**Kick-off: cartridge gas Bunsen burner**

Schools and field laboratories without a gas main need an upright Bunsen burner to heat test tubes, flame loops and bend glass. It stands on a self-sealing gas cartridge, which serves as its foot. We plan 50,000 a year at a works cost of €10 or less. Users bring their own lighter.

**The cartridge is fixed**
- Its valve cup has a 24.7 mm mouth, a 26.6 mm groove beneath, and a rim 32.6 mm across outside.
- A 10.3 mm spigot stands in the middle. Its flat end is 3.1 mm above the groove's upper edge.
- A sprung plug lies 1.7 mm inside the spigot. Pushing it down takes up to 70 N and lets gas out.
- The gas is 80/20 butane/propane. It gives 2 bar gauge while burning at 20 °C, and 5.3 bar at 40 °C.

**Targets**
- At least 650 W from a cartridge at 20 °C, with a flame that can be set from yellow to blue.
- No gas may escape while the burner is put on or taken off.
- Pushing on takes 60 N at most, and any turning to lock it 1 N m at most.
- The gas shuts with 0.3 N m and opens fully within three turns. The control survives 1 N m and can't be taken out by hand.
- The valve is tight at 10 bar when shut. Gas-carrying parts bear 16 bar.
- Gas seals conform to EN 549.
- The air setting stays put by itself and moves with 20 N or less.
- The gas control stays below 60 °C after 30 minutes' burning.
- Mass without cartridge is 150 g at most, so that a nearly empty cartridge isn't top-heavy.
- The burner fits a kit tray compartment of 135 x 90 x 50 mm, however its controls are left.
- It works from 5 to 40 °C and is wiped cold with 70% ethanol.

## Design

## What the cartridge and the hand ask

The cartridge pushes back with up to 70 N from its plug, plus whatever the seal needs. The hand may push with only 60 N. So pushing on and opening the plug must be separate acts, and the seal must close before the plug moves.

Gas parts see 5.3 bar in use and 16 bar in proof. Other load cases are 1 N m on the gas control, 1 N m on the coupling, and a head that I take as 250 °C at worst.

| Choice | Taken | Alternative | Why it loses |
|---|---|---|---|
| Hold on the cup | claws, locked from behind | plain snap claws | they let go at about 80 N (estimate); plug and seal together leave no margin |
| Gas control | needle valve | pressure regulator | diaphragm, spring and housing work against the €10 |
| Metering | 6° needle with a cone behind | cone alone | most of the flow comes within about 2° of turn |
| Body | aluminium | brass | 64 g heavier, which breaks the 150 g limit |
| Air control | spring sleeve | collar with clamp screw | more pieces, and two hands to set it |

## Claws that can't retreat

Six claws hang from a wheel that screws on the body, M20 x 1.5. Their lugs measure 26 mm across, so each bends in by (26 - 24.7)/2 = 0.65 mm to pass the mouth. With a 2.75 mm root and about 15.9 mm of length, the strain is 1.5 x 2.75 x 0.65/15.9² = 1.1%, below the 3% or so that acetal bears repeatedly.

Turning the wheel then draws a 17.2 mm brass core down behind the claws' heels, which stand on 17.3 mm. With 0.05 mm of play, the lugs keep 0.60 mm of their hold. At 1 N m, with friction of 0.15, the thread pulls with about 1000/(0.24 + 0.15 x 9.5/0.87) = 530 N, or 88 N a claw. Whether warm acetal bears that without creeping too far isn't shown; it must be worked out at the wheel's temperature in use.

Unscrewed by 4.5 mm, the wheel's three inner ledges land on the core's shoulder. The claws are then free and the wheel stays on.

## Seal first, gas second

A 4 x 4 mm O-ring in the core's socket meets the spigot's flat end. It is squeezed 0.5 mm before a 2.4 mm pusher reaches the plug. The pusher then moves the plug 0.6 mm, while the squeeze grows to 1.1 mm, or 28%. Unscrewing reverses the order.

The hand feels the seal resist with 0.5 mm of thread, a third of a turn, still in reserve for tolerances.

## Metering for a 0.16 mm jet

At 3 bar absolute, a 0.16 mm jet passes 0.0201 mm² x 0.895 g/s per mm² x 0.85 = 0.0153 g/s, or 55 g/h. At 49.5 kJ/g that is about 750 W.

The jet's area is tiny, so the valve must open very gently. A 6° needle in a 3 mm seat opens 3π x tan 3° = 0.49 mm² per mm of lift. It matches the jet after 0.041 mm, which is 29° of an M8 x 0.5 spindle, counted from where the needle leaves its bedded seat (at about 70°, an estimate). A 90° cone alone would match it after 2°.

The needle's root is 3.04 mm, wider than its seat, so it beds its own mouth when first screwed home. The cone behind it takes the hand's torque and seals as well.

The spindle enters from the side. Its O-ring is squeezed from 1.5 to 1.25 mm, or 17%. A cross pin beside the spindle's waist stops it after two turns, with the O-ring still in its bore. The tray's 90 mm lets the knob reach 57 mm from the axis, away from the flame.

## Air, flame and flashback

The jet draws air through two 6 mm ports, 57 mm² in all. A slit sleeve of spring strip, curled 0.4 mm under the tube's size, covers or uncovers them. It holds by its own grip, and pinching its two crossed tabs frees it.

The mixture slows in a 21.6 mm head and leaves through 73 holes of 1.1 mm. That is below the quenching distance of about 2 mm in cold metal. A plate at 400 °C (estimate) shortens it, so a low flame must be tested hot; if it runs back, the holes must shrink.

## Keeping heat out of the plastic

The mixing tube joins the hot head to the valve and wheel, so it is stainless steel and its wall is thin: 0.75 mm. It conducts 0.016 W/mm K x 33.6 mm²/40 mm = 0.013 W/K. Brass, at 0.12 W/mm K, would pass 0.10 W/K, and a wall twice as thick nearly twice as much. The head runs hotter for it, perhaps above the 250 °C that I take. The knob is nylon, on a 5 mm neck.

The sleeve's tabs are dipped in silicone rubber, 0.8 mm thick, which the model doesn't draw. On a tab at 85 °C, a finger at 34 °C first meets about (1.1 x 34 + 0.55 x 85)/(1.1 + 0.55) = 51 °C, where 1.1 and 0.55 are the heat effusivities of skin and silicone in kJ/m² K s^½. Bare steel, at 8, would meet it with 79 °C.

## Pieces and processes at 50,000 a year

| Piece | Material | Process | What it asks of the shape |
|---|---|---|---|
| Valve body | aluminium A380 | die-cast, machined, impregnated | 2° draft, fillets, cored inlet |
| Coupling wheel | acetal | injection-moulded | windows above the lugs, unscrewing core |
| Knob | PA6 | injection-moulded | cored out, ribbed hub |
| Core, pusher, spindle | brass C360 | turned from bar | lead-ins for seals, thread relief |
| Mixing tube | stainless 304 | cut from drawn tube, tapped, drilled | fine thread, since the wall is thin |
| Head | brass C260 | drawn from strip | round shoulder, thin lip |
| Flame plate | stainless 304 | perforated, blanked, domed | webs over twice the thickness |
| Air sleeve | stainless spring steel 301 | stamped and curled, tabs dipped in silicone | bends of four thicknesses |

Strength doesn't govern the casting. Even without the flange round it, the core's bore would have 2.25 mm of wall, where 16 bar gives 1.6 x 6.25/2.25 = 4.4 MPa. Tightening the core to 6 N m pulls the foot with about 3 kN, or 32 MPa at the thread relief; A380 yields at about 160 MPa. Pores govern it, hence the impregnation. The body holds about 11 cm³: 30 g in aluminium, 94 g in brass.

Bought parts are the jet, a 20 micron filter pressed into it, the stop pin and three FKM O-rings.

## Putting it together

1. Press the knob onto the spindle, fit its O-ring, screw it home and press in the stop pin.
2. Screw the wheel onto the body.
3. Fit seal, pusher and O-ring to the core, and screw it in through the wheel. The core must follow the wheel, because it keeps the wheel on.
4. Screw in the jet with its filter, and leak-test.
5. Clamp the head's floor between a bead and a flare on the tube. Roll the head's lip onto the flame plate, relieve the stresses, and slide on the sleeve.
6. Screw the tube onto the body and burn-test.

## Check against the brief

| Target | Verdict |
|---|---|
| 650 W, yellow to blue | to be tested; 750 W worked |
| No escape while coupling | to be tested; seal leads plug by 0.5 mm |
| Push 60 N, lock 1 N m | to be tested; estimates 45 N and 0.75 N m |
| Shuts with 0.3 N m | to be tested; estimate 0.2 N m |
| Opens within three turns | met: two |
| Control survives 1 N m, stays captive | to be tested, above all at the open end, where the pin loads the collar 3.5 mm off-centre: without support from the gland, about 790 N bends the 4.2 mm waist to 380 MPa, and C360 yields at about 310 MPa; that support must be worked out, or a second pin added opposite |
| 10 bar shut, 16 bar proof | to be tested; every valve is leak-tested at 10 bar |
| EN 549 | to be confirmed by the O-ring supplier's certificate |
| Air setting holds, 20 N | to be tested; estimate 14 N, more if the sleeve rubs harder on steel than on brass; a pinch of 7.4 N frees it |
| Gas control below 60 °C | to be tested |
| 150 g | met: 124 g |
| Tray 135 x 90 x 50 mm | met: 120 x 78 x 42 mm, wheel down and valve open |
| 5 to 40 °C, ethanol | to be tested; materials chosen for both |
| €10 | not costed; served by the casting, the mouldings and leaving out a regulator |

The trade-offs I accept, except for the output at 40 °C, the hot tabs and wheel, and the air, which stay open:
- Without a regulator, a cartridge at 40 °C gives up to (5.3 + 1)/(2 + 1) = 2.1 times the output. The heat tests must cover this; if the burner overheats, it needs a regulator after all.
- With a brass tube, the sleeve's tabs might reach 85 °C and the wheel 96 °C (estimates); hence the steel tube and the coated tabs. How hot tabs and wheel still get isn't known. The air is set before lighting, and the burner cools before it comes off, but a pupil who forgets this may still get burnt. Before release, a test must show that a hand can safely touch tabs and wheel in use, and that the head bears running hotter and still keeps a low flame from running back. If hands aren't safe, the tube must grow longer or the wheel get a heat shield.
- Pulling off takes about 80 N (estimate), more than pushing on.
- Open ports may draw only about 90% of the air needed (estimate). Covered ports still leak about 5.7 of their 57 mm², as the sleeve's sides stand 0.15 mm off the tube. The sleeve also turns with no stop, and a port stands nearly open if the gap beside an arm faces it. The sleeve needs a key against that, and the ports must grow if the flame won't turn blue.
- A badly worn needle raises the smallest flame, though the cone still shuts.
- The cup's sizes must be measured on real cartridges before tooling.

design.py (build123d, millimetres) builds the pieces and their assembly, and ends with product, the parts list, where each made piece names the folder of its shop programs. Its other words: bodies: what moves as one, the first standing still; joins: how the copies of a body hold; joints: a tree, each at 0 in the pose drawn; holds_by: the pair that keeps a setting, or hand, or load; lifted: off the floor for this move; flexible: thin and springy; stops: copies that meet at the end of a range; order: each copy with the way it comes from, and how far; show: about six seconds of the product at work; gas: the working gas of a hot-air engine; stands: false if it is held, hung or bolted down; set: formed after fitting; limbs: a latch, tab or flap that bends as part of its piece; yearly: how many are made in a year; spec: the ratings, loads, sizes and flows of such a product; turn: leaves its place by turning.

FILE: design.py
"""Cartridge gas Bunsen burner: claw coupling, needle valve, air sleeve and perforated head."""
from math import asin, atan2, cos, degrees, radians, sin, sqrt, tan

from build123d import *


# Coupling wheel. Heights here and below count from the claws' tips, with the wheel screwed right up.
WHEEL_R, RIM_WALL, RIM_Z, RIM_TOP, RIM_EDGE = 20.5, 2.1, 7.6, 22.4, 0.7
DECK_Z, DECK_WALL = 24.7, 2.1
HUB_R, HUB_TOP, HUB_Z = 12.1, 27.5, 19.5
WHEEL_DRAFT = 0.6
GROOVES, GROOVE_W, GROOVE_DEEP = 18, 1.8, 0.6
ARROW_Z, ARROW_TAIL, ARROW_HEAD, ARROW_LINE, ARROW_RELIEF = (15.6, 10.7), 7.8, (4, 2.4), 0.5, 0.2
PAIRS, WINDOW_R, WINDOW_HALF, WINDOW_FLARE = 3, 16.5, 7, 11
CLAW_GAP, CLAW_ANGLE, CLAW_TIP_R, CLAW_TAPER = 3.8, 35, 10.9, 25
CLAW_R, LUG_R, LUG_Z = 12.3, 13, (3.3, 3.7, 4.6)  # for the valve cup's 24.7 mouth and its groove
HEEL_R, HEEL_Z, TIP_LAND = 8.65, (2.8, 6, 7.2), 1.5  # the core is behind the heels 1.2 before its seal touches
LEDGE_R, LEDGE_W, LEDGE_Z, BUTTRESS_R = 7.2, 4.8, 16, 13.4  # these land on the core and keep the wheel on
LOCK_D, LOCK_PITCH, LOCK_TURNS, LOCK_CREST_D = 20, 1.5, 3, 18.75  # M20 x 1.5, its crests moulded at the top of class 7H
ROOT_R = LOCK_CREST_D / 2 - 0.025  # the claws' inner faces lie within those crests, so that their steel draws out through the hub
PAIR_START, WHEEL_POSE = 90, -32

# Valve body
FLANGE_R, FLANGE_Z, RIM_CREST, SHOULDER_R = 15, 29.7, 33.9, 12
FLANGE_TOP, FLANGE_SLOPE, FLANGE_BLEND, FLANGE_ROUND = 36.5, 8, 1.5, 2
PAD_W, PAD_H, PAD_FLANK = 15, 0.8, 55  # a raised land on each side of the flange
COLUMN_R, RING_R, BODY_TOP = 8.5, 8.3, 49.7
BOSS_TAPER, BOSS_END, BOSS_TOP, VALVE_Z, BELLY_R, BELLY_FLARE = 3.5, 23, 48.5, 41.2, 7.5, 6
REAR_W, REAR_END = 7, 12.5
DIE_DRAFT, CAST_EDGE, CAST_BLEND = 2, 1, 1.6
LOCK_RELIEF = (17.8, 2.5)  # diameter and width
TAP_LEAD = 3  # pitches at the end of a blind tapped hole that no screw enters
OUTLET_D, OUTLET_PITCH, OUTLET_TOP, OUTLET_RELIEF = 14, 0.5, 56.2, (13.2, 1.5)  # M14 x 0.5
FOOT_Z, STEM_D, STEM_PITCH, STEM_TAP_Z = 19.8, 14, 1, 29.8  # M14 x 1 for the core
NOSE_D, NOSE_Z, STEM_TOP = 12.5, 32, 35.5  # bore for the core's O-ring, and the floor that the core is tightened on
INLET_X, INLET_D, INLET_Z, INLET_TOP, CORE_DRAFT, CORE_ROUND = -2.3, 5.3, 35, 45.5, 3.2, 0.6  # cored inlet passage
SEAT_X, SEAT_D, CHAMBER_D = 2, 3, 6.3  # the seat is reamed
GLAND_X, GLAND_D, GLAND_LEAD_X = 3, 6.5, (8.4, 9.9)  # the O-ring passes thread and pin hole untouched, and is squeezed on an 18 degree lead
VALVE_D, VALVE_PITCH, VALVE_TURNS, VALVE_TAP_X = 8, 0.5, 2, 14  # M8 x 0.5
PIN_D, PIN_L, PIN_X, PIN_Y = 2.5, 12, 12.5, 3.5
PIN_TOP, PIN_DRILL_D, PIN_REAM_D = 48.3, 2.3, 2.48  # reamed under size for a press fit
JET_TAP_DEEP, JET_DRILL_D, JET_DRILL_DEEP = 5.8, 4.5, 6.6
RISER_D, RISER_X, RISER_ANGLE, RISER_L = 1.5, -1.25, 20.5, 13.5  # slanted bore from valve to jet

# The cartridge's valve, as the claws hold it: the end of its 10.3 spigot, and the plug inside
SPIGOT_Z, PLUG_Z = 7.6, 5.9
# The seal is squeezed first; then the plug opens, until the seal resists the hand; the wheel's travel that is left takes up all tolerances
SEAL_FIRST, PLUG_LIFT, LOCK_RESERVE = 0.5, 0.6, 0.5

# Inlet core, pusher and their seals
CORE_PLAY, CORE_Z, NOSE_PLAY = 0.05, 2.2, 0.1
CORE_D, CORE_SHOULDER = 2 * (HEEL_R - CORE_PLAY), LEDGE_Z - LOCK_TURNS * LOCK_PITCH
CORE_THREAD_Z = (18.5, STEM_TAP_Z - (TAP_LEAD + 0.3) * STEM_PITCH)
SLOT_W, SLOT_DEEP = 3, 1.5  # for the forked driver that tightens the core to 6 N m
CARTRIDGE_SEAL, CORE_SEAL, SPINDLE_SEAL = (4, 4), (10, 1.5), (4, 1.5)  # O-rings, bore and cord
PUSHER_Z = PLUG_Z - CORE_PLAY - PLUG_LIFT - LOCK_RESERVE
SOCKET_D, SOCKET_TOP = 10.6, PUSHER_Z + SPIGOT_Z - PLUG_Z - SEAL_FIRST + CARTRIDGE_SEAL[1]
SEAL_ROOM_D, SEAL_ROOM_W, SEAL_GROOVE_W, CORE_SEAL_Z = 12.5, 4.15, 2, 33.4
CORE_BORE, CORE_FEED_D, CORE_FEED_L = 3, 6, 18.5
PUSHER_D, PUSHER_L, PUSHER_BORE, PUSHER_PRESS = 2.4, 9, 1.2, 0.03
PUSHER_COLLAR, PUSHER_PORT_D = (4, 0.6), 1
PUSHER_TOP, PUSHER_PORT_Z = PUSHER_Z + PUSHER_L, PUSHER_Z + 1.2

# Spindle; lengths count from the burner's axis, with the valve shut
NEEDLE_ANGLE, NEEDLE_L, NEEDLE_LEAD = 3, 0.7, 0.3  # the taper closes on the seat's mouth and meters the gas
NEEDLE_D = 3.04  # its root is wider than the seat: screwed home with grease, each needle beds its own mouth
CONE_D, CONE_FOLLOW = 5, 0.5  # the 90 degree cone behind the needle ends its way in, seals as well, takes the hand's torque, and can follow its seat so far
LAND_X, LAND_D, SPINDLE_SEAL_X = 4.6, 6.4, 6.4
STOP_D, WAIST_D = 7.2, 4.2  # the stop pin stands in the waist, and meets the flat back of a collar that stays out of the gland
NEEDLE_TIP_X, WAIST_X = SEAT_X - NEEDLE_L - NEEDLE_LEAD, PIN_X - PIN_D / 2 - VALVE_TURNS * VALVE_PITCH
THREAD_X = (VALVE_TAP_X + TAP_LEAD * VALVE_PITCH + CONE_FOLLOW, 24.6)
COLLAR_D, COLLAR_END, NECK_D = 7.2, 26.2, 5
KNURL_X, SPINDLE_END = 34, 42

# Knob
KNOB_X, KNOB_L, KNOB_R, KNOB_DRAFT, KNOB_WALL, KNOB_EDGE = 32, 24.4, 11.2, 1, 2.2, 0.8
FLUTES, FLUTE_W, FLUTE_DEEP, FLUTE_Z, FLUTE_POSE = 12, 1.7, 0.6, 10.5, 20
KNOB_HUB_D, KNOB_HUB_Z, KNOB_GRIP, KNOB_CORE_D, KNOB_RIBS, KNOB_RIB_W = 8.8, 1, 0.1, 4, 4, 1.2
SWEEP_R, SWEEP_INNER, SWEEP_DEEP = 8.2, (1.4, 6.4), 0.3  # the crescent widens toward more gas
SIGN_R, SIGN_BAR, PLUS_AT, MINUS_AT = 6.6, (3.2, 0.9), 190, -33  # a plus and a minus at its ends

# Mixing tube, head and flame plate
TUBE_D, TUBE_TOP, TUBE_EDGE = 15, 96.7, 0.1
TUBE_BORE, TUBE_THREAD_L = OUTLET_D - OUTLET_PITCH, OUTLET_TOP - BODY_TOP + TAP_LEAD * OUTLET_PITCH  # a thin wall keeps heat from valve and wheel
BEAD_D, BEAD_L, FLARE = 16.2, 1.1, 0.8  # the head's floor is clamped between an upset bead and the tube's flared end
PORT_D, PORT_Z = 6, 61  # two air ports under the sleeve
HEAD_D, HEAD_H, HEAD_ROUND, LIP_ROUND, LIP_R = 24, 16.9, 3.5, 1.2, 10.5
HEAD_T, LIP_WALL, FLOOR_HOLE, FLOOR_LAND = 1.2, 0.7, 15.1, 0.5
PLATE_R, PLATE_T, DOME_R = 11.25, 0.4, 25
HOLE_D, HOLE_PITCH, HOLE_FIELD_R, PLATE_POSE = 1.1, 2.25, 10, 40
HEAD_BORE, LIP_Z = HEAD_D - 2 * HEAD_T, HEAD_H - LIP_ROUND  # the plate's ledge lies where the lip starts to turn in

# Air sleeve
SLEEVE_T, SLEEVE_H, SLEEVE_Z, SLEEVE_POSE = 0.5, 18, 55.5, -22
SLEEVE_BORE, SLEEVE_FLAT = TUBE_D - 0.4, SLEEVE_T  # two halves are curled under size from a flat at the back, and grip the tube between it and the arms
ARM_H, ARM_GAP, ARM_CROSS = 8, 46, 4  # the arms leave the band and pass each other, in degrees from the middle
TAB_END, TAB_ROUND = 19, 2
TAB_BEND = 4 * SLEEVE_T  # the tightest bend that spring strip takes

# Jet: M5 x 0.5, metering 55 g/h of butane and propane at 2 bar
JET_D, JET_PITCH, JET_DEEP, JET_AF, JET_HEX, JET_NOSE, JET_FEED, JET_BORE = 5, 0.5, 4, 7, 3, 1, 2.48, 0.16
FILTER_D, FILTER_L = 2.5, 3  # sintered plug, pressed into the jet's feed bore

UP = (Align.CENTER, Align.CENTER, Align.MIN)
DOWN = (Align.CENTER, Align.CENTER, Align.MAX)
VALVE = Plane((0, 0, VALVE_Z), x_dir=(0, 1, 0), z_dir=(1, 0, 0))
RISER = Plane((RISER_X, 0, OUTLET_TOP), z_dir=(sin(radians(RISER_ANGLE)), 0, -cos(radians(RISER_ANGLE))))


def slope(angle):
    return tan(radians(angle))


def half_section(*points, rounds=()):
    """A face to revolve about Z, from (radius, height) points; rounds are (point, radius)."""
    with BuildSketch() as face:
        Polygon(*points, align=None)
        for point, radius in rounds:
            fillet(face.vertices().sort_by_distance((*point, 0))[0], radius)
    return Plane.XZ * face.sketch


def groove(d, z, width, outer):
    """Half section of a ring groove between two diameters, from z upward."""
    return half_section((d / 2, z), (outer / 2, z), (outer / 2, z + width), (d / 2, z + width))


def drilled(d, top, depth):
    """Half section of a hole drilled down from top, with its 118 degree point."""
    return half_section((0, top), (d / 2, top), (d / 2, top - depth), (0, top - depth - d / 2 / slope(59)))


def make_claw_sectors():
    """What the slits leave of the claw ring for one pair; the claws narrow toward their tips."""
    with BuildPart() as sectors:
        Cylinder(WINDOW_R - 1, HUB_Z, align=UP)
        split(bisect_by=Plane((0, CLAW_GAP / 2, HUB_Z), z_dir=(0, 1, slope(WHEEL_DRAFT))))
        for z, back, angle in ((HUB_Z, 0, WHEEL_DRAFT), (LUG_Z[0] - 0.2, 0.15, CLAW_TAPER)):
            split(bisect_by=Plane(Vector(0, -back, z).rotate(Axis.Z, CLAW_ANGLE), z_dir=Vector(0, -1, slope(angle)).rotate(Axis.Z, CLAW_ANGLE)))
        mirror(about=Plane.XZ)
    return sectors.part


def make_claw_pair():
    """Lead-in, lug and back ramp outside; heel inside."""
    with BuildPart() as pair:
        revolve(half_section(
            (CLAW_TIP_R - TIP_LAND, 0), (CLAW_TIP_R, 0), (LUG_R, LUG_Z[0]), (LUG_R, LUG_Z[1]), (CLAW_R, LUG_Z[2]), (HUB_R, HUB_Z),
            (ROOT_R, HUB_Z), (ROOT_R - 0.12, HEEL_Z[2]), (HEEL_R + 0.02, HEEL_Z[1]), (HEEL_R, LUG_Z[1]), (HEEL_R + 0.02, HEEL_Z[0])))
        add(make_claw_sectors(), mode=Mode.INTERSECT)
    return pair.part


def make_ledge():
    """A stop under the hub, with a buttress that runs up into the deck."""
    deck = DECK_Z - DECK_WALL + 0.5
    with BuildPart() as ledge:
        revolve(half_section((LEDGE_R, LEDGE_Z), (BUTTRESS_R - 0.1, LEDGE_Z), (BUTTRESS_R, deck), (HUB_R - 0.5, deck), (HUB_R - 0.5, HUB_Z), (LEDGE_R, HUB_Z)))
        split(bisect_by=Plane.YZ)
        for way in (1, -1):
            split(bisect_by=Plane((0, way * LEDGE_W / 2, HUB_Z), z_dir=(0, -way, slope(WHEEL_DRAFT))))
    return ledge.part


def make_window():
    """The opening above a pair of claws, through which the mould forms their lugs."""
    with BuildPart() as window:
        with Locations((0, 0, HUB_Z)):
            Cone(WINDOW_R - 0.15, WINDOW_R, HUB_TOP - HUB_Z, align=UP)
        for way in (1, -1):
            split(bisect_by=Plane((0, way * WINDOW_HALF, DECK_Z), z_dir=(slope(WINDOW_FLARE), -way, slope(1))))
        split(bisect_by=Plane.YZ.offset(LEDGE_R - 1))
    return window.part


def make_arrows():
    """Two raised arrows on the rim: to the right locks, to the left frees."""
    with BuildPart() as arrows:
        with BuildSketch(Plane.YZ):
            for way, z in zip((1, -1), ARROW_Z):
                long, high = ARROW_HEAD
                outline = [(-ARROW_TAIL, 0), (long, 0), (0, high), (0, ARROW_LINE), (-ARROW_TAIL, ARROW_LINE)]
                Polygon(*[(way * u, z + v) for u, v in outline][::way], align=None)
        extrude(amount=WHEEL_R + 1, dir=(1, 0, 0))
        revolve(half_section((WHEEL_R - 1, RIM_Z), (WHEEL_R + ARROW_RELIEF, RIM_Z), (WHEEL_R, RIM_TOP), (WHEEL_R - 1, RIM_TOP)), mode=Mode.INTERSECT)
    return arrows.part


def make_wheel():
    lean = (RIM_TOP - RIM_Z) * slope(WHEEL_DRAFT)
    inside, crest = WHEEL_R - RIM_WALL, (HUB_R - (HUB_TOP - HUB_Z) * slope(WHEEL_DRAFT), HUB_TOP)
    above, below, corner = (HUB_R - 0.3, DECK_Z), (HUB_R + 0.15, DECK_Z - DECK_WALL), (inside - lean, RIM_TOP + 1 - DECK_WALL)
    with BuildPart() as wheel:
        # Rim and deck
        revolve(half_section(
            (inside, RIM_Z), (WHEEL_R - RIM_EDGE, RIM_Z), (WHEEL_R, RIM_Z + RIM_EDGE), (WHEEL_R - lean, RIM_TOP), (WHEEL_R - lean - 1, RIM_TOP + 1),
            above, (above[0], DECK_Z + 2), (HUB_R - 1, DECK_Z + 2), (HUB_R - 1, HUB_Z), (HUB_R + 0.1, HUB_Z), below, corner,
            rounds=[(above, 1.8), (below, 0.6), (corner, 0.6)]))
        with BuildSketch(Plane.XY.offset(RIM_Z)):
            step = 360 / GROOVES  # two are left out for the arrows
            with PolarLocations(WHEEL_R, GROOVES - 2, start_angle=1.5 * step, angular_range=360 - 2 * step):
                Trapezoid(GROOVE_W + 0.2, 2 * GROOVE_DEEP, 70, rotation=90)
        extrude(amount=DECK_Z - RIM_Z, taper=-WHEEL_DRAFT, mode=Mode.SUBTRACT)
        add(make_arrows())
        with PolarLocations(0, PAIRS, PAIR_START):
            add(make_window(), mode=Mode.SUBTRACT)
        # Threaded hub, claws, and the ledges between them
        revolve(half_section((LOCK_D / 2, HUB_Z), (HUB_R, HUB_Z), crest, (LOCK_D / 2, HUB_TOP), rounds=[(crest, 0.4)]))
        with PolarLocations(0, PAIRS, PAIR_START):
            add(make_claw_pair())
        with PolarLocations(0, PAIRS, PAIR_START + 180 / PAIRS):
            add(make_ledge())
    return wheel.part


def make_block(end, inset=0):
    """Rear lug, column and side boss in one outline; top and back fall away from the parting plane with draft."""
    r, half, back = COLUMN_R - inset, REAR_W / 2 - inset, inset - REAR_END
    waist, corner = (-sqrt(r**2 - half**2), half), (back + half * slope(DIE_DRAFT), half)
    with BuildPart() as block:
        with BuildSketch(Plane.XY.offset(FLANGE_Z + 1)) as plan:
            with BuildLine():
                start = RadiusArc(waist, Vector(0, r).rotate(Axis.Z, -BOSS_TAPER), r) @ 1
                side = PolarLine(start, end - start.X, -BOSS_TAPER, length_mode=LengthMode.HORIZONTAL)
                Polyline(waist, corner, (back, 0), (end, 0), side @ 1)
            make_face()
            for point in (waist, corner):
                fillet(plan.vertices().sort_by_distance((*point, 0))[0], CAST_BLEND)
        extrude(amount=BODY_TOP - FLANGE_Z, dir=(0, 0, 1))
        split(bisect_by=Plane.XY.offset(BOSS_TOP).rotated((-DIE_DRAFT, 0, 0)), keep=Keep.BOTTOM)
        fillet([e for e in block.faces().sort_by(Axis.Z)[-1].edges() if e.center().Y > 0.1 and e.center().X < end - 0.1], CAST_EDGE)
        mirror(about=Plane.XZ)
    return block.part


def make_body_outside(stock=0):
    """Flange, block and the ring under the tube, as cast; stock is left on the faces that are machined."""
    far, rim, belly = 2 * FLANGE_R, (FLANGE_R, RIM_CREST), (BELLY_R + 0.3, FLANGE_R)
    with BuildPart() as bossed:
        # The boss is round underneath, and flares into the flange
        add(make_block(BOSS_END + stock))
        cutter = half_section(belly, (BELLY_R, BOSS_END + 1), (far, BOSS_END + 1), (far, FLANGE_R - BELLY_FLARE), (BELLY_R + BELLY_FLARE, FLANGE_R - BELLY_FLARE), rounds=[(belly, 3)])
        revolve(VALVE * cutter, Axis(VALVE.origin, VALVE.z_dir), -180, mode=Mode.SUBTRACT)
        with Locations((0, 0, BODY_TOP + stock)):
            Cylinder(RING_R, BODY_TOP + stock - VALVE_Z, align=DOWN)
        fillet(bossed.edges(Select.NEW), CAST_EDGE)
    with BuildPart() as flange:
        # It slopes, blends into the block and is trimmed to a rounded rim
        revolve(half_section((0, FLANGE_Z), (far, FLANGE_Z), (far, FLANGE_TOP - far * slope(FLANGE_SLOPE)), (0, FLANGE_TOP)))
        add(make_block(BOSS_END, inset=0.05))
        fillet([e for e in flange.edges(Select.NEW) if e.center().X < BOSS_END - 0.1], FLANGE_BLEND)
        revolve(half_section((0, FLANGE_Z), (FLANGE_R, FLANGE_Z), rim, (0, RIM_CREST + FLANGE_R), rounds=[(rim, FLANGE_ROUND)]), mode=Mode.INTERSECT)
    with BuildPart() as body:
        # The lands follow the flange's shape
        with BuildSketch(Plane.XZ * Pos(0, FLANGE_Z + 2)):
            Trapezoid(PAD_W, FLANGE_TOP - FLANGE_Z, PAD_FLANK, align=(Align.CENTER, Align.MIN))
        extrude(amount=far, both=True)
        add(flange.part.moved(Pos(0, 0, PAD_H)), mode=Mode.INTERSECT)
        add([flange.part, bossed.part])
    return body.part


def make_inlet():
    """The cored passage that rises from the core to the seat."""
    with BuildPart() as inlet:
        with BuildSketch(Plane.XY.offset(INLET_Z)):
            with Locations((INLET_X, 0)):
                Circle(INLET_D / 2)
        extrude(amount=INLET_TOP - INLET_Z, taper=CORE_DRAFT)
        fillet(inlet.edges().group_by(Axis.Z)[-1], CORE_ROUND)
    return inlet.part


# Outlines as (radius, height), each from the free end of the turned part
BODY_FOOT = [(LOCK_D / 2 - 1, FOOT_Z), (LOCK_D / 2, FOOT_Z + 1), (LOCK_D / 2, HUB_TOP), (SHOULDER_R, HUB_TOP), (SHOULDER_R, FLANGE_Z)]
BODY_OUTLET = [(OUTLET_D / 2 - OUTLET_PITCH, OUTLET_TOP), (OUTLET_D / 2, OUTLET_TOP - OUTLET_PITCH), (OUTLET_D / 2, BODY_TOP)]
BODY_BORE = [(STEM_D / 2 + 0.2, FOOT_Z), ((STEM_D - STEM_PITCH) / 2, FOOT_Z + 0.7), ((STEM_D - STEM_PITCH) / 2, NOSE_Z - 0.7), (NOSE_D / 2, NOSE_Z), (NOSE_D / 2, STEM_TOP)]
CREST_R = (VALVE_D - VALVE_PITCH) / 2
VALVE_BORE = [(CREST_R + VALVE_PITCH, BOSS_END), (CREST_R, BOSS_END - VALVE_PITCH), (CREST_R, GLAND_LEAD_X[1]), (GLAND_D / 2, GLAND_LEAD_X[0]), (GLAND_D / 2, GLAND_X)]


def make_body():
    with BuildPart() as body:
        add(make_body_outside())
        # Thread for the wheel, and the outlet that takes the tube
        revolve(half_section((0, FOOT_Z), *BODY_FOOT, (0, FLANGE_Z)))
        revolve(groove(LOCK_RELIEF[0], HUB_TOP - LOCK_RELIEF[1], LOCK_RELIEF[1], LOCK_D + 1), mode=Mode.SUBTRACT)
        revolve(half_section((0, OUTLET_TOP), *BODY_OUTLET, (0, BODY_TOP)))
        revolve(groove(OUTLET_RELIEF[0], BODY_TOP, OUTLET_RELIEF[1], OUTLET_D + 1), mode=Mode.SUBTRACT)
        # Inlet
        revolve(half_section((0, FOOT_Z), *BODY_BORE, (0, STEM_TOP)), mode=Mode.SUBTRACT)
        with Locations((0, 0, FOOT_Z)):
            Cylinder(STEM_D / 2, STEM_TAP_Z - FOOT_Z, align=UP, mode=Mode.SUBTRACT)
        add(make_inlet(), mode=Mode.SUBTRACT)
        # Valve: seat, chamber, gland, thread, and the stop pin's hole
        with Locations(VALVE.offset(BOSS_END)):
            for d, x in ((SEAT_D, INLET_X), (CHAMBER_D, SEAT_X), (VALVE_D, VALVE_TAP_X)):
                Cylinder(d / 2, BOSS_END - x, align=DOWN, mode=Mode.SUBTRACT)
        revolve(VALVE * half_section((0, BOSS_END), *VALVE_BORE, (0, GLAND_X)), Axis(VALVE.origin, VALVE.z_dir), mode=Mode.SUBTRACT)
        with Locations((PIN_X, PIN_Y, BOSS_TOP)):
            Cylinder(PIN_REAM_D / 2, BOSS_TOP - PIN_TOP + PIN_L, align=DOWN, mode=Mode.SUBTRACT)
            Cylinder(PIN_DRILL_D / 2, BOSS_TOP - PIN_TOP + PIN_L + 0.5, align=DOWN, mode=Mode.SUBTRACT)
        # Jet pocket and riser
        revolve(drilled(JET_DRILL_D, OUTLET_TOP, JET_DRILL_DEEP), mode=Mode.SUBTRACT)
        with Locations((0, 0, OUTLET_TOP)):
            Cylinder(JET_D / 2, JET_TAP_DEEP, align=DOWN, mode=Mode.SUBTRACT)
        with Locations(RISER):
            Cylinder(RISER_D / 2, RISER_L, align=UP, mode=Mode.SUBTRACT)
    return body.part


CORE_OUTSIDE = [(CORE_D / 2 - 0.6, CORE_Z), (CORE_D / 2, CORE_Z + 1), (CORE_D / 2, CORE_SHOULDER)]
NOSE_R = (NOSE_D - NOSE_PLAY) / 2
CORE_STEM = [(NOSE_R - 0.25, STEM_TOP), (NOSE_R, STEM_TOP - 0.6), (NOSE_R, CORE_THREAD_Z[1] + STEM_D / 2 - NOSE_R), (STEM_D / 2, CORE_THREAD_Z[1]),
             (STEM_D / 2, CORE_SHOULDER), (CORE_D / 2, CORE_SHOULDER)]
CORE_SOCKET = [(SOCKET_D / 2 + 0.8, CORE_Z), (SOCKET_D / 2, CORE_Z + 1.4), (SOCKET_D / 2, SOCKET_TOP)]


def make_core():
    with BuildPart() as core:
        revolve(half_section(*CORE_OUTSIDE, *CORE_STEM[-2::-1], (CORE_BORE / 2, STEM_TOP), (CORE_BORE / 2, SOCKET_TOP), *CORE_SOCKET[::-1]))
        revolve(drilled(CORE_FEED_D, STEM_TOP, CORE_FEED_L), mode=Mode.SUBTRACT)
        revolve(groove(CORE_BORE, SOCKET_TOP - SEAL_ROOM_W, SEAL_ROOM_W, SEAL_ROOM_D), mode=Mode.SUBTRACT)
        revolve(groove(CORE_SEAL[0], CORE_SEAL_Z - SEAL_GROOVE_W / 2, SEAL_GROOVE_W, STEM_D), mode=Mode.SUBTRACT)
        with Locations((0, 0, CORE_Z)):
            Box(CORE_D + 1, SLOT_W, SLOT_DEEP, align=UP, mode=Mode.SUBTRACT)
    return core.part


PUSHER_TIP = [(PUSHER_D / 2 - 0.2, PUSHER_Z), (PUSHER_D / 2, PUSHER_Z + 0.2), (PUSHER_D / 2, SOCKET_TOP - PUSHER_COLLAR[1]), (PUSHER_COLLAR[0] / 2, SOCKET_TOP - PUSHER_COLLAR[1])]
PUSHER_SHANK = [(CORE_BORE / 2 - 0.15, PUSHER_TOP), ((CORE_BORE + PUSHER_PRESS) / 2, PUSHER_TOP - 0.5), ((CORE_BORE + PUSHER_PRESS) / 2, SOCKET_TOP), (PUSHER_COLLAR[0] / 2, SOCKET_TOP)]


def make_pusher():
    """Opens the cartridge's plug; the cross port stays free when the plug lies on its tip."""
    with BuildPart() as pusher:
        revolve(half_section((PUSHER_BORE / 2, PUSHER_Z), *PUSHER_TIP, *PUSHER_SHANK[::-1], (PUSHER_BORE / 2, PUSHER_TOP)))
        with Locations(Plane.YZ * Pos(0, PUSHER_PORT_Z)):
            Cylinder(PUSHER_PORT_D / 2, PUSHER_D + 1, mode=Mode.SUBTRACT)
    return pusher.part


NEEDLE_R = NEEDLE_D / 2 - NEEDLE_L * slope(NEEDLE_ANGLE)
SPINDLE_NOSE = [(NEEDLE_R - NEEDLE_LEAD, NEEDLE_TIP_X), (NEEDLE_R, SEAT_X - NEEDLE_L), (NEEDLE_D / 2, SEAT_X), (CONE_D / 2, SEAT_X + (CONE_D - NEEDLE_D) / 2), (CONE_D / 2, LAND_X),
                (LAND_D / 2 - 0.2, LAND_X), (LAND_D / 2, LAND_X + 0.3), (LAND_D / 2, GLAND_LEAD_X[0] + CONE_FOLLOW), (STOP_D / 2, GLAND_LEAD_X[1] + 0.1),
                (STOP_D / 2, THREAD_X[0]), (VALVE_D / 2, THREAD_X[0] + 0.4), (VALVE_D / 2, THREAD_X[1])]
SPINDLE_NECK = [(NECK_D / 2 - 0.4, SPINDLE_END), (NECK_D / 2, SPINDLE_END - 0.7), (NECK_D / 2, COLLAR_END), (COLLAR_D / 2 - 0.2, COLLAR_END), (COLLAR_D / 2, COLLAR_END - 0.2),
                (COLLAR_D / 2, THREAD_X[1] + 0.4), (VALVE_D / 2, THREAD_X[1])]


def make_spindle():
    with BuildPart() as spindle:
        revolve(half_section((0, NEEDLE_TIP_X), *SPINDLE_NOSE, *SPINDLE_NECK[-2::-1], (0, SPINDLE_END)))
        revolve(groove(SPINDLE_SEAL[0], SPINDLE_SEAL_X - SEAL_GROOVE_W / 2, SEAL_GROOVE_W, VALVE_D), mode=Mode.SUBTRACT)
        revolve(groove(WAIST_D, WAIST_X, THREAD_X[0] - WAIST_X, VALVE_D), mode=Mode.SUBTRACT)
    return spindle.part


def make_knob():
    lean, floor, seat = KNOB_L * slope(KNOB_DRAFT), KNOB_L - KNOB_WALL, SPINDLE_END - KNOB_X
    inside, grip = KNOB_R - KNOB_WALL, (NECK_D - KNOB_GRIP) / 2
    with BuildPart() as knob:
        # Shell, with a stepped crown
        crown = KNOB_R - lean - FLUTE_DEEP
        revolve(half_section(
            (inside, 0), (KNOB_R, 0), (KNOB_R - lean, KNOB_L - 2), (crown, KNOB_L - 1.3), (crown, KNOB_L), (0, KNOB_L), (0, floor), (inside - lean, floor),
            rounds=[((KNOB_R, 0), KNOB_EDGE), ((crown, KNOB_L), KNOB_EDGE), ((inside - lean, floor), 1)]))
        with BuildSketch(Plane.XY.offset(FLUTE_Z)):
            with PolarLocations(KNOB_R - FLUTE_Z * slope(KNOB_DRAFT), FLUTES, start_angle=FLUTE_POSE):
                Rectangle(2 * FLUTE_DEEP - 0.1, FLUTE_W)
        extrude(amount=KNOB_L - FLUTE_Z, taper=-KNOB_DRAFT, mode=Mode.SUBTRACT)
        # Ribbed hub; the spindle's knurl bites into its bore
        hub = KNOB_HUB_D / 2
        revolve(half_section((0, KNOB_HUB_Z), (hub - 0.2, KNOB_HUB_Z), (hub, floor), (hub + 1, floor), (hub + 1, floor + 1), (0, floor + 1), rounds=[((hub, floor), 0.8)]))
        for angle in range(0, 180, 360 // KNOB_RIBS):
            with BuildSketch(Plane.XY.offset(floor)):
                Rectangle(2 * inside + 1, KNOB_RIB_W, rotation=angle)
            extrude(amount=seat - floor, taper=0.5)
        revolve(half_section(
            (0, KNOB_HUB_Z), (grip + 0.4, KNOB_HUB_Z), (grip, KNOB_HUB_Z + 0.7), (grip, seat), (KNOB_CORE_D / 2, seat), (KNOB_CORE_D / 2 - 0.2, floor), (0, floor)),
            mode=Mode.SUBTRACT)
        # Crescent and signs on the crown
        with BuildSketch(Plane.XY.offset(KNOB_L)):
            Circle(SWEEP_R)
            with Locations((SWEEP_INNER[0], 0)):
                Circle(SWEEP_INNER[1], mode=Mode.SUBTRACT)
            Rectangle(2 * SWEEP_R, SWEEP_R, align=(Align.CENTER, Align.MIN), rotation=-12, mode=Mode.INTERSECT)
            for angle, turn in ((PLUS_AT, 0), (PLUS_AT, 90), (MINUS_AT, 0)):
                with PolarLocations(SIGN_R, 1, angle):
                    Rectangle(*SIGN_BAR, rotation=turn)
        extrude(amount=-SWEEP_DEEP, mode=Mode.SUBTRACT)
    return knob.part


TUBE_L, TUBE_WALL = TUBE_TOP - BODY_TOP, (TUBE_D - TUBE_BORE) / 2
TUBE_BLANK_L = TUBE_L + FLOOR_LAND + FLARE * sqrt(2) + BEAD_L * (BEAD_D**2 - TUBE_D**2) / (TUBE_D**2 - TUBE_BORE**2)


def make_tube(formed=True):
    """Cut straight; in the head, one stroke upsets the bead and flares the end at 45 degrees."""
    outer, inner, knee, across = TUBE_D / 2, TUBE_BORE / 2, TUBE_L + FLOOR_LAND - (FLOOR_HOLE - TUBE_D) / 2, TUBE_WALL / sqrt(2)
    bead = [(BEAD_D / 2, TUBE_L - BEAD_L), (BEAD_D / 2, TUBE_L)]
    flare = [(outer + FLARE, knee + FLARE), (outer + FLARE - across, knee + FLARE + across), (inner, knee + TUBE_WALL * slope(22.5))]
    with BuildPart() as tube:
        if formed:
            revolve(half_section((inner, 0), (outer, 0), (outer, TUBE_L - BEAD_L), *bead, (outer, TUBE_L), (outer, knee), *flare, rounds=zip(bead, (0.5, 0.15))))
        else:
            revolve(groove(TUBE_BORE, 0, TUBE_BLANK_L, TUBE_D))
        chamfer(tube.edges().group_by(Axis.Z)[0].sort_by(SortBy.RADIUS)[-1], TUBE_EDGE)
        Cylinder(OUTLET_D / 2, TUBE_THREAD_L, align=UP, mode=Mode.SUBTRACT)
        with Locations(Plane.XZ * Pos(0, PORT_Z - BODY_TOP)):
            Cylinder(PORT_D / 2, TUBE_D + 1, mode=Mode.SUBTRACT)
    return tube.part


HEAD_LEDGE = [(HEAD_D / 2 - LIP_WALL, LIP_Z), (HEAD_BORE / 2, LIP_Z)]
HEAD_SEAT = [(FLOOR_HOLE / 2 + HEAD_T - FLOOR_LAND, HEAD_T), (FLOOR_HOLE / 2, FLOOR_LAND), (FLOOR_HOLE / 2, 0)]
LIP_BLANK_TOP = LIP_Z + 1.7  # the straight lip holds the metal of the rolled one


def make_head(rolled=True):
    """A drawn cup; its lip is bored thin, and rolled down onto the flame plate."""
    r, corner = HEAD_D / 2, (HEAD_BORE / 2, HEAD_T)
    with BuildPart() as lip:
        if rolled:
            revolve(half_section((LIP_R, 0), (r, 0), (r, LIP_ROUND), (LIP_R, LIP_ROUND), rounds=[((r, LIP_ROUND), LIP_ROUND - 0.05), ((LIP_R, LIP_ROUND), 0.2)]))
            add(make_dome(PLATE_T) & Cylinder(r - LIP_WALL, HEAD_H, mode=Mode.PRIVATE), mode=Mode.SUBTRACT)
        else:
            revolve(groove(HEAD_D - 2 * LIP_WALL, 0, LIP_BLANK_TOP - LIP_Z, HEAD_D))
    with BuildPart() as head:
        revolve(half_section((r, 0), (r, LIP_Z), HEAD_LEDGE[1], corner, *HEAD_SEAT, rounds=[((r, 0), HEAD_ROUND), (corner, HEAD_ROUND - HEAD_T)]))
        with Locations((0, 0, LIP_Z)):
            add(lip.part)
    return head.part


DOME_CENTRE = -sqrt(DOME_R**2 - (HEAD_BORE / 2) ** 2)  # the dome's underside rests on the edge of the head's ledge
LATTICE = [HOLE_PITCH * Vector(i + j / 2, j * sin(radians(60))) for i in range(-6, 7) for j in range(-6, 7)]
FLAME_HOLES = [spot for spot in LATTICE if spot.length < HOLE_FIELD_R]  # in the flat, before it is domed


def make_dome(lift=0):
    """All that lies under the flame plate: a dome with a flat brim; lift offsets it outward."""
    radius = DOME_R + lift
    brim = sqrt(radius**2 - (lift - DOME_CENTRE) ** 2)
    with BuildPart() as dome:
        with BuildSketch(Plane.XZ):
            with BuildLine():
                RadiusArc((0, DOME_CENTRE + radius), (brim, lift), radius)
                Polyline((brim, lift), (HEAD_D, lift), (HEAD_D, -HEAD_H), (0, -HEAD_H), (0, DOME_CENTRE + radius))
            make_face()
        revolve()
    return dome.part


def on_dome(spot):
    """Where a spot of the flat plate lies once it is domed, with Z square to the sheet."""
    return Pos(0, 0, DOME_CENTRE) * Rot(Z=degrees(atan2(spot.Y, spot.X))) * Rot(Y=degrees(asin(spot.length / (DOME_R + PLATE_T / 2)))) * Pos(0, 0, DOME_R + PLATE_T / 2)


def make_flame_plate():
    with BuildPart() as plate:
        Cylinder(PLATE_R, HEAD_H)
        add(make_dome(PLATE_T), mode=Mode.INTERSECT)
        add(make_dome(), mode=Mode.SUBTRACT)
        with Locations(*map(on_dome, FLAME_HOLES)):
            Cylinder(HOLE_D / 2, 4 * PLATE_T, mode=Mode.SUBTRACT)
    return plate.part


def make_sleeve():
    """In its free shape, which the tube springs open: two like halves, one upside down, on the flat back."""
    inner, outer = SLEEVE_BORE / 2, SLEEVE_BORE / 2 + SLEEVE_T
    band = groove(2 * inner, 0, SLEEVE_H, 2 * outer)
    with BuildPart() as half:
        # The lower arm passes the middle and turns out into a finger tab
        with BuildSketch(Plane.XY.rotated((0, 0, ARM_CROSS))):
            knee = (outer + TAB_BEND, SLEEVE_T)
            with BuildLine():
                sides = [(CenterArc((0, 0), r, 0, -ARM_CROSS - ARM_GAP), Line((r, 0), (r, SLEEVE_T)), turn := CenterArc(knee, knee[0] - r, 180, -90),
                          Line(turn @ 1, (TAB_END, (turn @ 1).Y))) for r in (inner, outer)]
                for k in (0, -1):
                    Line(sides[0][k] @ 1, sides[1][k] @ 1)
            make_face()
        extrude(amount=ARM_H, dir=(0, 0, 1))
        fillet(half.faces().sort_by(Axis.X)[-1].edges().sort_by(SortBy.LENGTH)[:2], TAB_ROUND)
        revolve(band.rotate(Axis.Z, -ARM_GAP), revolution_arc=ARM_GAP - 180)
    with BuildPart() as sleeve:
        extrude(band.rotate(Axis.Z, 180), SLEEVE_FLAT / 2, both=True)
        with Locations(Pos(0, -SLEEVE_FLAT / 2), Pos(0, SLEEVE_FLAT / 2, SLEEVE_H) * Rot(X=180)):
            add(half.part)
    return sleeve.part


def make_jet():
    top = JET_HEX + JET_NOSE
    with BuildPart() as jet:
        Cylinder(JET_D / 2, JET_DEEP, align=DOWN)
        chamfer(jet.edges().group_by(Axis.Z)[0], JET_PITCH / 2)
        with BuildSketch():
            RegularPolygon(JET_AF / 2, 6, major_radius=False)
        extrude(amount=JET_HEX)
        with Locations((0, 0, JET_HEX)):
            Cone(0.45 * JET_AF, 0.3 * JET_AF, JET_NOSE, align=UP)
        revolve(half_section((0, -JET_DEEP), (JET_FEED / 2, -JET_DEEP), (JET_FEED / 2, top - 1.8), (JET_BORE / 2, top - 0.8), (JET_BORE / 2, top), (0, top)), mode=Mode.SUBTRACT)
    return jet.part


def make_filter():
    with BuildPart() as plug:
        Cylinder(FILTER_D / 2, FILTER_L, align=UP)
    return plug.part


def make_stop_pin():
    with BuildPart() as pin:
        Cylinder(PIN_D / 2, PIN_L, align=UP)
        chamfer(pin.edges().filter_by(GeomType.CIRCLE), 0.25)
    return pin.part


def make_o_ring(bore, cord):
    with BuildPart() as ring:
        Torus((bore + cord) / 2, cord / 2)
    return ring.part


def thread(male, d, pitch, start, end):
    return {"male": male, "d": d, "pitch": pitch, "from": start, "to": end}

WHEEL_THREAD = thread(False, LOCK_D, LOCK_PITCH, [0, 0, HUB_Z], [0, 0, HUB_TOP])

if __name__ == "__main__":
    assembly = Compound(children=[
        Location() * make_body(),  # Valve body-1
        Rot(Z=WHEEL_POSE) * make_wheel(),  # Coupling wheel-1
        Location() * make_core(),  # Inlet core-1
        Location() * make_pusher(),  # Pusher-1
        Pos(0, 0, SOCKET_TOP - CARTRIDGE_SEAL[1] / 2) * make_o_ring(*CARTRIDGE_SEAL),  # Cartridge seal-1
        Pos(0, 0, CORE_SEAL_Z) * make_o_ring(*CORE_SEAL),  # Core O-ring-1
        VALVE.location * make_spindle(),  # Spindle-1
        VALVE.offset(SPINDLE_SEAL_X).location * make_o_ring(*SPINDLE_SEAL),  # Spindle O-ring-1
        Pos(PIN_X, PIN_Y, PIN_TOP - PIN_L) * make_stop_pin(),  # Stop pin-1
        VALVE.offset(KNOB_X).location * make_knob(),  # Knob-1
        Pos(0, 0, OUTLET_TOP) * make_jet(),  # Jet-1
        Pos(0, 0, OUTLET_TOP - JET_DEEP) * make_filter(),  # Filter-1
        Pos(0, 0, BODY_TOP) * make_tube(),  # Mixing tube-1
        Pos(0, 0, SLEEVE_Z) * Rot(Z=SLEEVE_POSE) * make_sleeve(),  # Air sleeve-1
        Pos(0, 0, TUBE_TOP) * make_head(),  # Head-1
        Pos(0, 0, TUBE_TOP + LIP_Z) * Rot(Z=PLATE_POSE) * make_flame_plate(),  # Flame plate-1
    ])

LOCK, OPEN = 360 * LOCK_TURNS, 360 * VALVE_TURNS
NEEDLE_FREE = 70  # the knob's angle at which the needle leaves its bedded seat
TIGHT, PLUG_MET, SEAL_MET = [round(-360 * (LOCK_RESERVE + way) / LOCK_PITCH) for way in (0, PLUG_LIFT, PLUG_LIFT + SEAL_FIRST)]  # the wheel's angles on a cartridge
AIR, AIR_OPEN, PINCH = [BODY_TOP - SLEEVE_Z, TUBE_TOP - BEAD_L - SLEEVE_Z - SLEEVE_H], 10, 5
ARM_ROOT = Vector((SLEEVE_BORE + SLEEVE_T) / 2, 0, SLEEVE_H - ARM_H / 2).rotate(Axis.Z, ARM_GAP) + (0, SLEEVE_FLAT / 2, 0)

CLAWS = [f"claw {k + 1}" for k in range(2 * PAIRS)]
CLAW_BEND = round(degrees((LUG_R - CLAW_R) / (HUB_Z - LUG_Z[0])), 1)
WHEEL_GRIP, KNOB_GRIP_AT = [0, -WHEEL_R, (RIM_Z + RIM_TOP) / 2], [KNOB_X + KNOB_L * 0.7, -KNOB_R, VALVE_Z]
LOWER_TAB, UPPER_TAB = [list(Vector(TAB_END - 3, way * (TAB_BEND + 2 * SLEEVE_T - SLEEVE_FLAT / 2), SLEEVE_Z + z).rotate(Axis.Z, SLEEVE_POSE + way * ARM_CROSS))
                        for way, z in ((1, ARM_H / 2), (-1, SLEEVE_H - ARM_H / 2))]
LOCK_THREAD, SEAT, STEM_SEAL = ["Coupling wheel-1", "Valve body-1"], ["Spindle-1", "Valve body-1"], ["Spindle O-ring-1", "Valve body-1"]


def claw_limb(name, claw):
    """A claw bends inward at the hub once the core has left its heel."""
    box, root = claw.bounding_box(), claw.faces().sort_by(Axis.Z)[-1].center().rotate(Axis.Z, WHEEL_POSE)
    return {"name": name, "of": "Coupling wheel-1", "box": [list(box.min - (0.05, 0.05, 0.05)), list(box.max + (0.05, 0.05, -0.1))],
            "at": list(root), "axis": list(Vector(0, 0, 1).cross(root).normalized()), "range": [0, CLAW_BEND], "after": {"lock": -LOCK}}


product = {
    "name": "Cartridge gas Bunsen burner",
    "yearly": 50000,
    "pieces": {
        "Valve body": {"folder": "valve_body", "material": "aluminium A380", "finish": "cast aluminium", "threads": [
            thread(True, LOCK_D, LOCK_PITCH, [0, 0, FOOT_Z], [0, 0, HUB_TOP - LOCK_RELIEF[1]]),
            thread(True, OUTLET_D, OUTLET_PITCH, [0, 0, OUTLET_TOP], [0, 0, BODY_TOP + OUTLET_RELIEF[1]]),
            thread(False, STEM_D, STEM_PITCH, [0, 0, FOOT_Z], [0, 0, STEM_TAP_Z]),
            thread(False, JET_D, JET_PITCH, [0, 0, OUTLET_TOP], [0, 0, OUTLET_TOP - JET_TAP_DEEP]),
            thread(False, VALVE_D, VALVE_PITCH, [BOSS_END, 0, VALVE_Z], [VALVE_TAP_X, 0, VALVE_Z])]},
        "Coupling wheel": {"folder": "coupling_wheel", "material": "acetal (POM)", "finish": "#1f4fa3 plastic", "threads": [WHEEL_THREAD]},
        "Inlet core": {"folder": "inlet_core", "material": "brass C360", "finish": "brass", "threads": [thread(True, STEM_D, STEM_PITCH, *([0, 0, z] for z in CORE_THREAD_Z))]},
        "Pusher": {"folder": "pusher", "material": "brass C360", "finish": "brass"},
        "Spindle": {"folder": "spindle", "material": "brass C360", "finish": "brass", "threads": [thread(True, VALVE_D, VALVE_PITCH, [0, 0, THREAD_X[0]], [0, 0, THREAD_X[1]])]},
        "Knob": {"folder": "knob", "material": "PA6", "finish": "#474a52 plastic"},
        "Mixing tube": {"folder": "mixing_tube", "material": "stainless steel 304", "finish": "stainless steel", "set": True, "threads": [thread(False, OUTLET_D, OUTLET_PITCH, [0, 0, 0], [0, 0, TUBE_THREAD_L])]},
        "Air sleeve": {"folder": "air_sleeve", "material": "stainless spring steel 301", "finish": "stainless steel", "flexible": True},  # its tabs are dipped in silicone, 0.8 thick, which isn't drawn
        "Head": {"folder": "head", "material": "brass C260", "finish": "brass", "set": True},
        "Flame plate": {"folder": "flame_plate", "material": "stainless steel 304", "finish": "stainless steel"},
        "Jet": {"bought": f"gas jet M{JET_D} x {JET_PITCH}, {JET_BORE} mm, for cartridge pressure", "material": "brass", "finish": "brass", "grams": 1.7, "threads": [thread(True, JET_D, JET_PITCH, [0, 0, -JET_DEEP], [0, 0, 0])]},
        "Filter": {"bought": f"porous sintered bronze gas filter {FILTER_D} x {FILTER_L}, 20 micron", "material": "sintered bronze", "finish": "bronze", "grams": 0.08},
        "Stop pin": {"bought": f"ISO2338 {PIN_D}x{PIN_L}"},
        "Cartridge seal": {"bought": "ORING {}x{}".format(*CARTRIDGE_SEAL), "material": "rubber FKM"},
        "Core O-ring": {"bought": "ORING {}x{}".format(*CORE_SEAL), "material": "rubber FKM"},
        "Spindle O-ring": {"bought": "ORING {}x{}".format(*SPINDLE_SEAL), "material": "rubber FKM"},
    },
    "bodies": {"burner": ["Valve body-1"], "wheel": ["Coupling wheel-1"], "spindle": ["Spindle-1", "Spindle O-ring-1", "Knob-1"], "sleeve": ["Air sleeve-1"]},
    "joins": [["Pusher-1", "Inlet core-1", "press"], ["Stop pin-1", "Valve body-1", "press"], ["Filter-1", "Jet-1", "press"],
              ["Knob-1", "Spindle-1", "press"],  # on a straight knurl, which is drawn plain
              ["Mixing tube-1", "Head-1", "stake"],  # the tube is beaded under the head's floor and flared above it
              ["Head-1", "Flame plate-1", "crimp"]],  # the lip is rolled down onto the plate's brim
    "joints": [
        {"name": "lock", "type": "screw", "on": "burner", "moves": "wheel", "at": [0, 0, HUB_Z], "axis": [0, 0, 1], "pitch": LOCK_PITCH, "range": [-LOCK, 0],
         "lifted": True},  # freed with the burner in the hand, locked on the cartridge
        {"name": "gas", "type": "screw", "on": "burner", "moves": "spindle", "at": [BOSS_END, 0, VALVE_Z], "axis": [1, 0, 0], "pitch": VALVE_PITCH, "range": [0, OPEN],
         "holds_by": ["Spindle O-ring-1", "Valve body-1"]},
        {"name": "air", "type": "turn-slide", "on": "burner", "moves": "sleeve", "at": [0, 0, SLEEVE_Z], "axis": [0, 0, 1], "range": {"slide": AIR, "turn": [-180, 180]},
         "holds_by": ["Air sleeve-1", "Mixing tube-1"]}],  # the sleeve turns all round with no stop
    "stops": [
        {"joint": "lock", "at": 0, "between": ["Coupling wheel-1", "Valve body-1"]}, {"joint": "lock", "at": -LOCK, "between": ["Coupling wheel-1", "Inlet core-1"]},
        {"joint": "gas", "at": 0, "between": ["Spindle-1", "Valve body-1"]}, {"joint": "gas", "at": OPEN, "between": ["Spindle-1", "Stop pin-1"]},
        {"joint": "air.slide", "at": AIR[0], "between": ["Air sleeve-1", "Valve body-1"]}, {"joint": "air.slide", "at": AIR[1], "between": ["Air sleeve-1", "Mixing tube-1"]}],
    "order": [
        {"put": ["Valve body-1"]},
        {"group": "needle", "steps": [{"put": ["Spindle-1"]}, {"put": ["Knob-1"], "from": [1, 0, 0], "travel": 14}, {"put": ["Spindle O-ring-1"], "from": [-1, 0, 0], "travel": 10}]},
        {"put": ["@needle"], "from": [1, 0, 0], "travel": 25},
        {"put": ["Stop pin-1"], "from": [0, 0, 1], "travel": 14},
        {"put": ["Coupling wheel-1"], "from": [0, 0, -1], "travel": 12},
        {"group": "inlet", "steps": [{"put": ["Inlet core-1"]}, {"put": ["Cartridge seal-1"], "from": [0, 0, -1], "travel": 10},
                                     {"put": ["Pusher-1"], "from": [0, 0, -1], "travel": 15}, {"put": ["Core O-ring-1"], "from": [0, 0, 1], "travel": 6}]},
        {"put": ["@inlet"], "from": [0, 0, -1], "travel": 40},
        {"group": "nozzle", "steps": [{"put": ["Jet-1"]}, {"put": ["Filter-1"], "from": [0, 0, -1], "travel": 5}]},
        {"put": ["@nozzle"], "from": [0, 0, 1], "travel": 10},
        {"group": "barrel", "steps": [{"put": ["Head-1"]}, {"put": ["Mixing tube-1"], "from": [0, 0, -1], "travel": 6},
                                      {"put": ["Flame plate-1"], "from": [0, 0, 1], "travel": 8}, {"put": ["Air sleeve-1"], "from": [0, 0, -1], "travel": 26}]},
        {"put": ["@barrel"], "from": [0, 0, 1], "travel": 15}],
    "show": [{"move": {"lock": -LOCK}, "seconds": 1}, {"move": dict.fromkeys(CLAWS, CLAW_BEND), "seconds": 0.3}, {"move": dict.fromkeys(CLAWS, 0), "seconds": 0.2},
             {"move": {"lock": 0}, "seconds": 1}, {"move": {"gas": OPEN}, "seconds": 1.2}, {"move": {"pinch": PINCH}, "seconds": 0.2}, {"move": {"air.slide": AIR_OPEN}, "seconds": 0.8},
             {"move": {"air.slide": 0}, "seconds": 0.6}, {"move": {"pinch": 0}, "seconds": 0.2}, {"move": {"gas": 0}, "seconds": 1}],
    "limbs": [*map(claw_limb, CLAWS, [claw for pair in PolarLocations(0, PAIRS, PAIR_START) * make_claw_pair() for claw in pair.solids()]),
              {"name": "pinch", "of": "Air sleeve-1", "box": [[ARM_ROOT.X + 0.3, -TUBE_D, SLEEVE_H - ARM_H - 0.5], [TAB_END + 1, TUBE_D, SLEEVE_H + 0.5]],
               "at": list(ARM_ROOT.rotate(Axis.Z, SLEEVE_POSE) + (0, 0, SLEEVE_Z)), "axis": [0, 0, 1], "range": [0, PINCH]}],
    "stands": False,  # the cartridge is its foot
    "spec": {
        "size": [77, 41, 115], "grams": 124,
        "mates": [], "wetted": [], "meets": ["ethanol"], "range_c": [5, 40],  # the coupling is the cartridge maker's own; only the flame touches a sample
        "bar": 5.3,  # the cartridge at 40 C; it gives 2 as it burns in a room at 20 C
        "hot": {"Flame plate-1": 400, "Head-1": 250},  # estimates; the head's is a worst case, about 150 with a free flame, both for a brass tube: the steel one keeps the head hotter, by how much is to be tested
        "flows": [{"of": "butane gas", "bar": 2, "in": [0, 0, PUSHER_Z + 0.5], "out": [0, 0, OUTLET_TOP + 1], "open": {"gas": OPEN}, "shut": {"gas": 0}, "bore": JET_BORE},
                  {"of": "air", "bar": 0, "in": [0, -TUBE_D / 2 + 0.5, PORT_Z], "out": [0, 0, TUBE_TOP + 10], "open": {"air.slide": AIR_OPEN}, "bore": 4}],
        "loads": [{"in": "Valve body-1", "bar": 16}, {"joint": "gas", "newton_metres": 1}, {"joint": "lock", "newton_metres": 1}],
        "acts": [
            {"act": "free the claws", "joint": "lock", "from": 0, "to": -LOCK, "grip": "Coupling wheel-1", "at": WHEEL_GRIP, "hold": "Valve body-1", "by": [LOCK_THREAD],
             "curve": [[0, 40], [-20, 15], [20 - LOCK, 15], [-LOCK, 100]], "source": "worked"},
            {"act": "push onto the cartridge", "mate": "valve cartridge", "grip": "Valve body-1", "at": [0, -COLUMN_R, VALVE_Z], "by": CLAWS,
             "curve": [[0, 0], [1.1, 45], [1.6, 14], [4.5, 14], [5.2, -25], [5.5, 0]], "source": "worked"},
            {"act": "lock onto the cartridge", "joint": "lock", "from": -LOCK, "to": TIGHT, "grip": "Coupling wheel-1", "at": WHEEL_GRIP, "hold": "Valve body-1",
             "by": [LOCK_THREAD, "back pressure of the cartridge's spigot and plug"], "curve": [[-LOCK, 15], [SEAL_MET, 20], [PLUG_MET, 180], [PLUG_MET + 10, 340], [TIGHT, 750]], "source": "worked"},
            {"act": "pinch the tabs", "joint": "pinch", "from": 0, "to": PINCH, "grip": "Air sleeve-1", "at": UPPER_TAB, "hold": "Mixing tube-1", "by": ["Air sleeve-1"],
             "curve": [[0, 0], [4.6, 7.1], [PINCH, 7.4]], "source": "worked"},  # the air is set before lighting: the tube gets too hot to touch
            {"act": "set the air", "joint": "air.slide", "from": 0, "to": AIR_OPEN, "grip": "Air sleeve-1", "at": LOWER_TAB, "hold": "Valve body-1", "by": [["Air sleeve-1", "Mixing tube-1"]],
             "curve": [[0, 0], [0.2, 14], [1, 11], [AIR_OPEN, 11]], "source": "worked"},  # with the tabs let go; pinched, it slides freely
            {"act": "open the gas", "joint": "gas", "from": 0, "to": OPEN, "grip": "Knob-1", "at": KNOB_GRIP_AT, "hold": "Valve body-1", "by": [SEAT, STEM_SEAL],
             "curve": [[0, 160], [NEEDLE_FREE, 20], [OPEN - 10, 20], [OPEN, 100]], "source": "worked"},
            {"act": "shut the gas", "joint": "gas", "from": OPEN, "to": 0, "grip": "Knob-1", "at": KNOB_GRIP_AT, "hold": "Valve body-1", "by": [SEAT, STEM_SEAL],
             "curve": [[OPEN, 20], [NEEDLE_FREE, 20], [0, 200]], "source": "worked"},
            {"act": "unlock from the cartridge", "joint": "lock", "from": TIGHT, "to": -LOCK, "grip": "Coupling wheel-1", "at": WHEEL_GRIP, "hold": "Valve body-1",
             "by": [LOCK_THREAD, "back pressure of the cartridge's spigot and plug"], "curve": [[TIGHT, 650], [PLUG_MET, 160], [SEAL_MET, 20], [20 - LOCK, 15], [-LOCK, 100]], "source": "worked"},
            {"act": "pull off the cartridge", "mate": "valve cartridge", "grip": "Valve body-1", "at": [0, -COLUMN_R, VALVE_Z], "by": CLAWS,
             "curve": [[0, 0], [0.9, 80], [1.2, 14], [4, 14], [5.5, 0]], "source": "worked"}]},
}
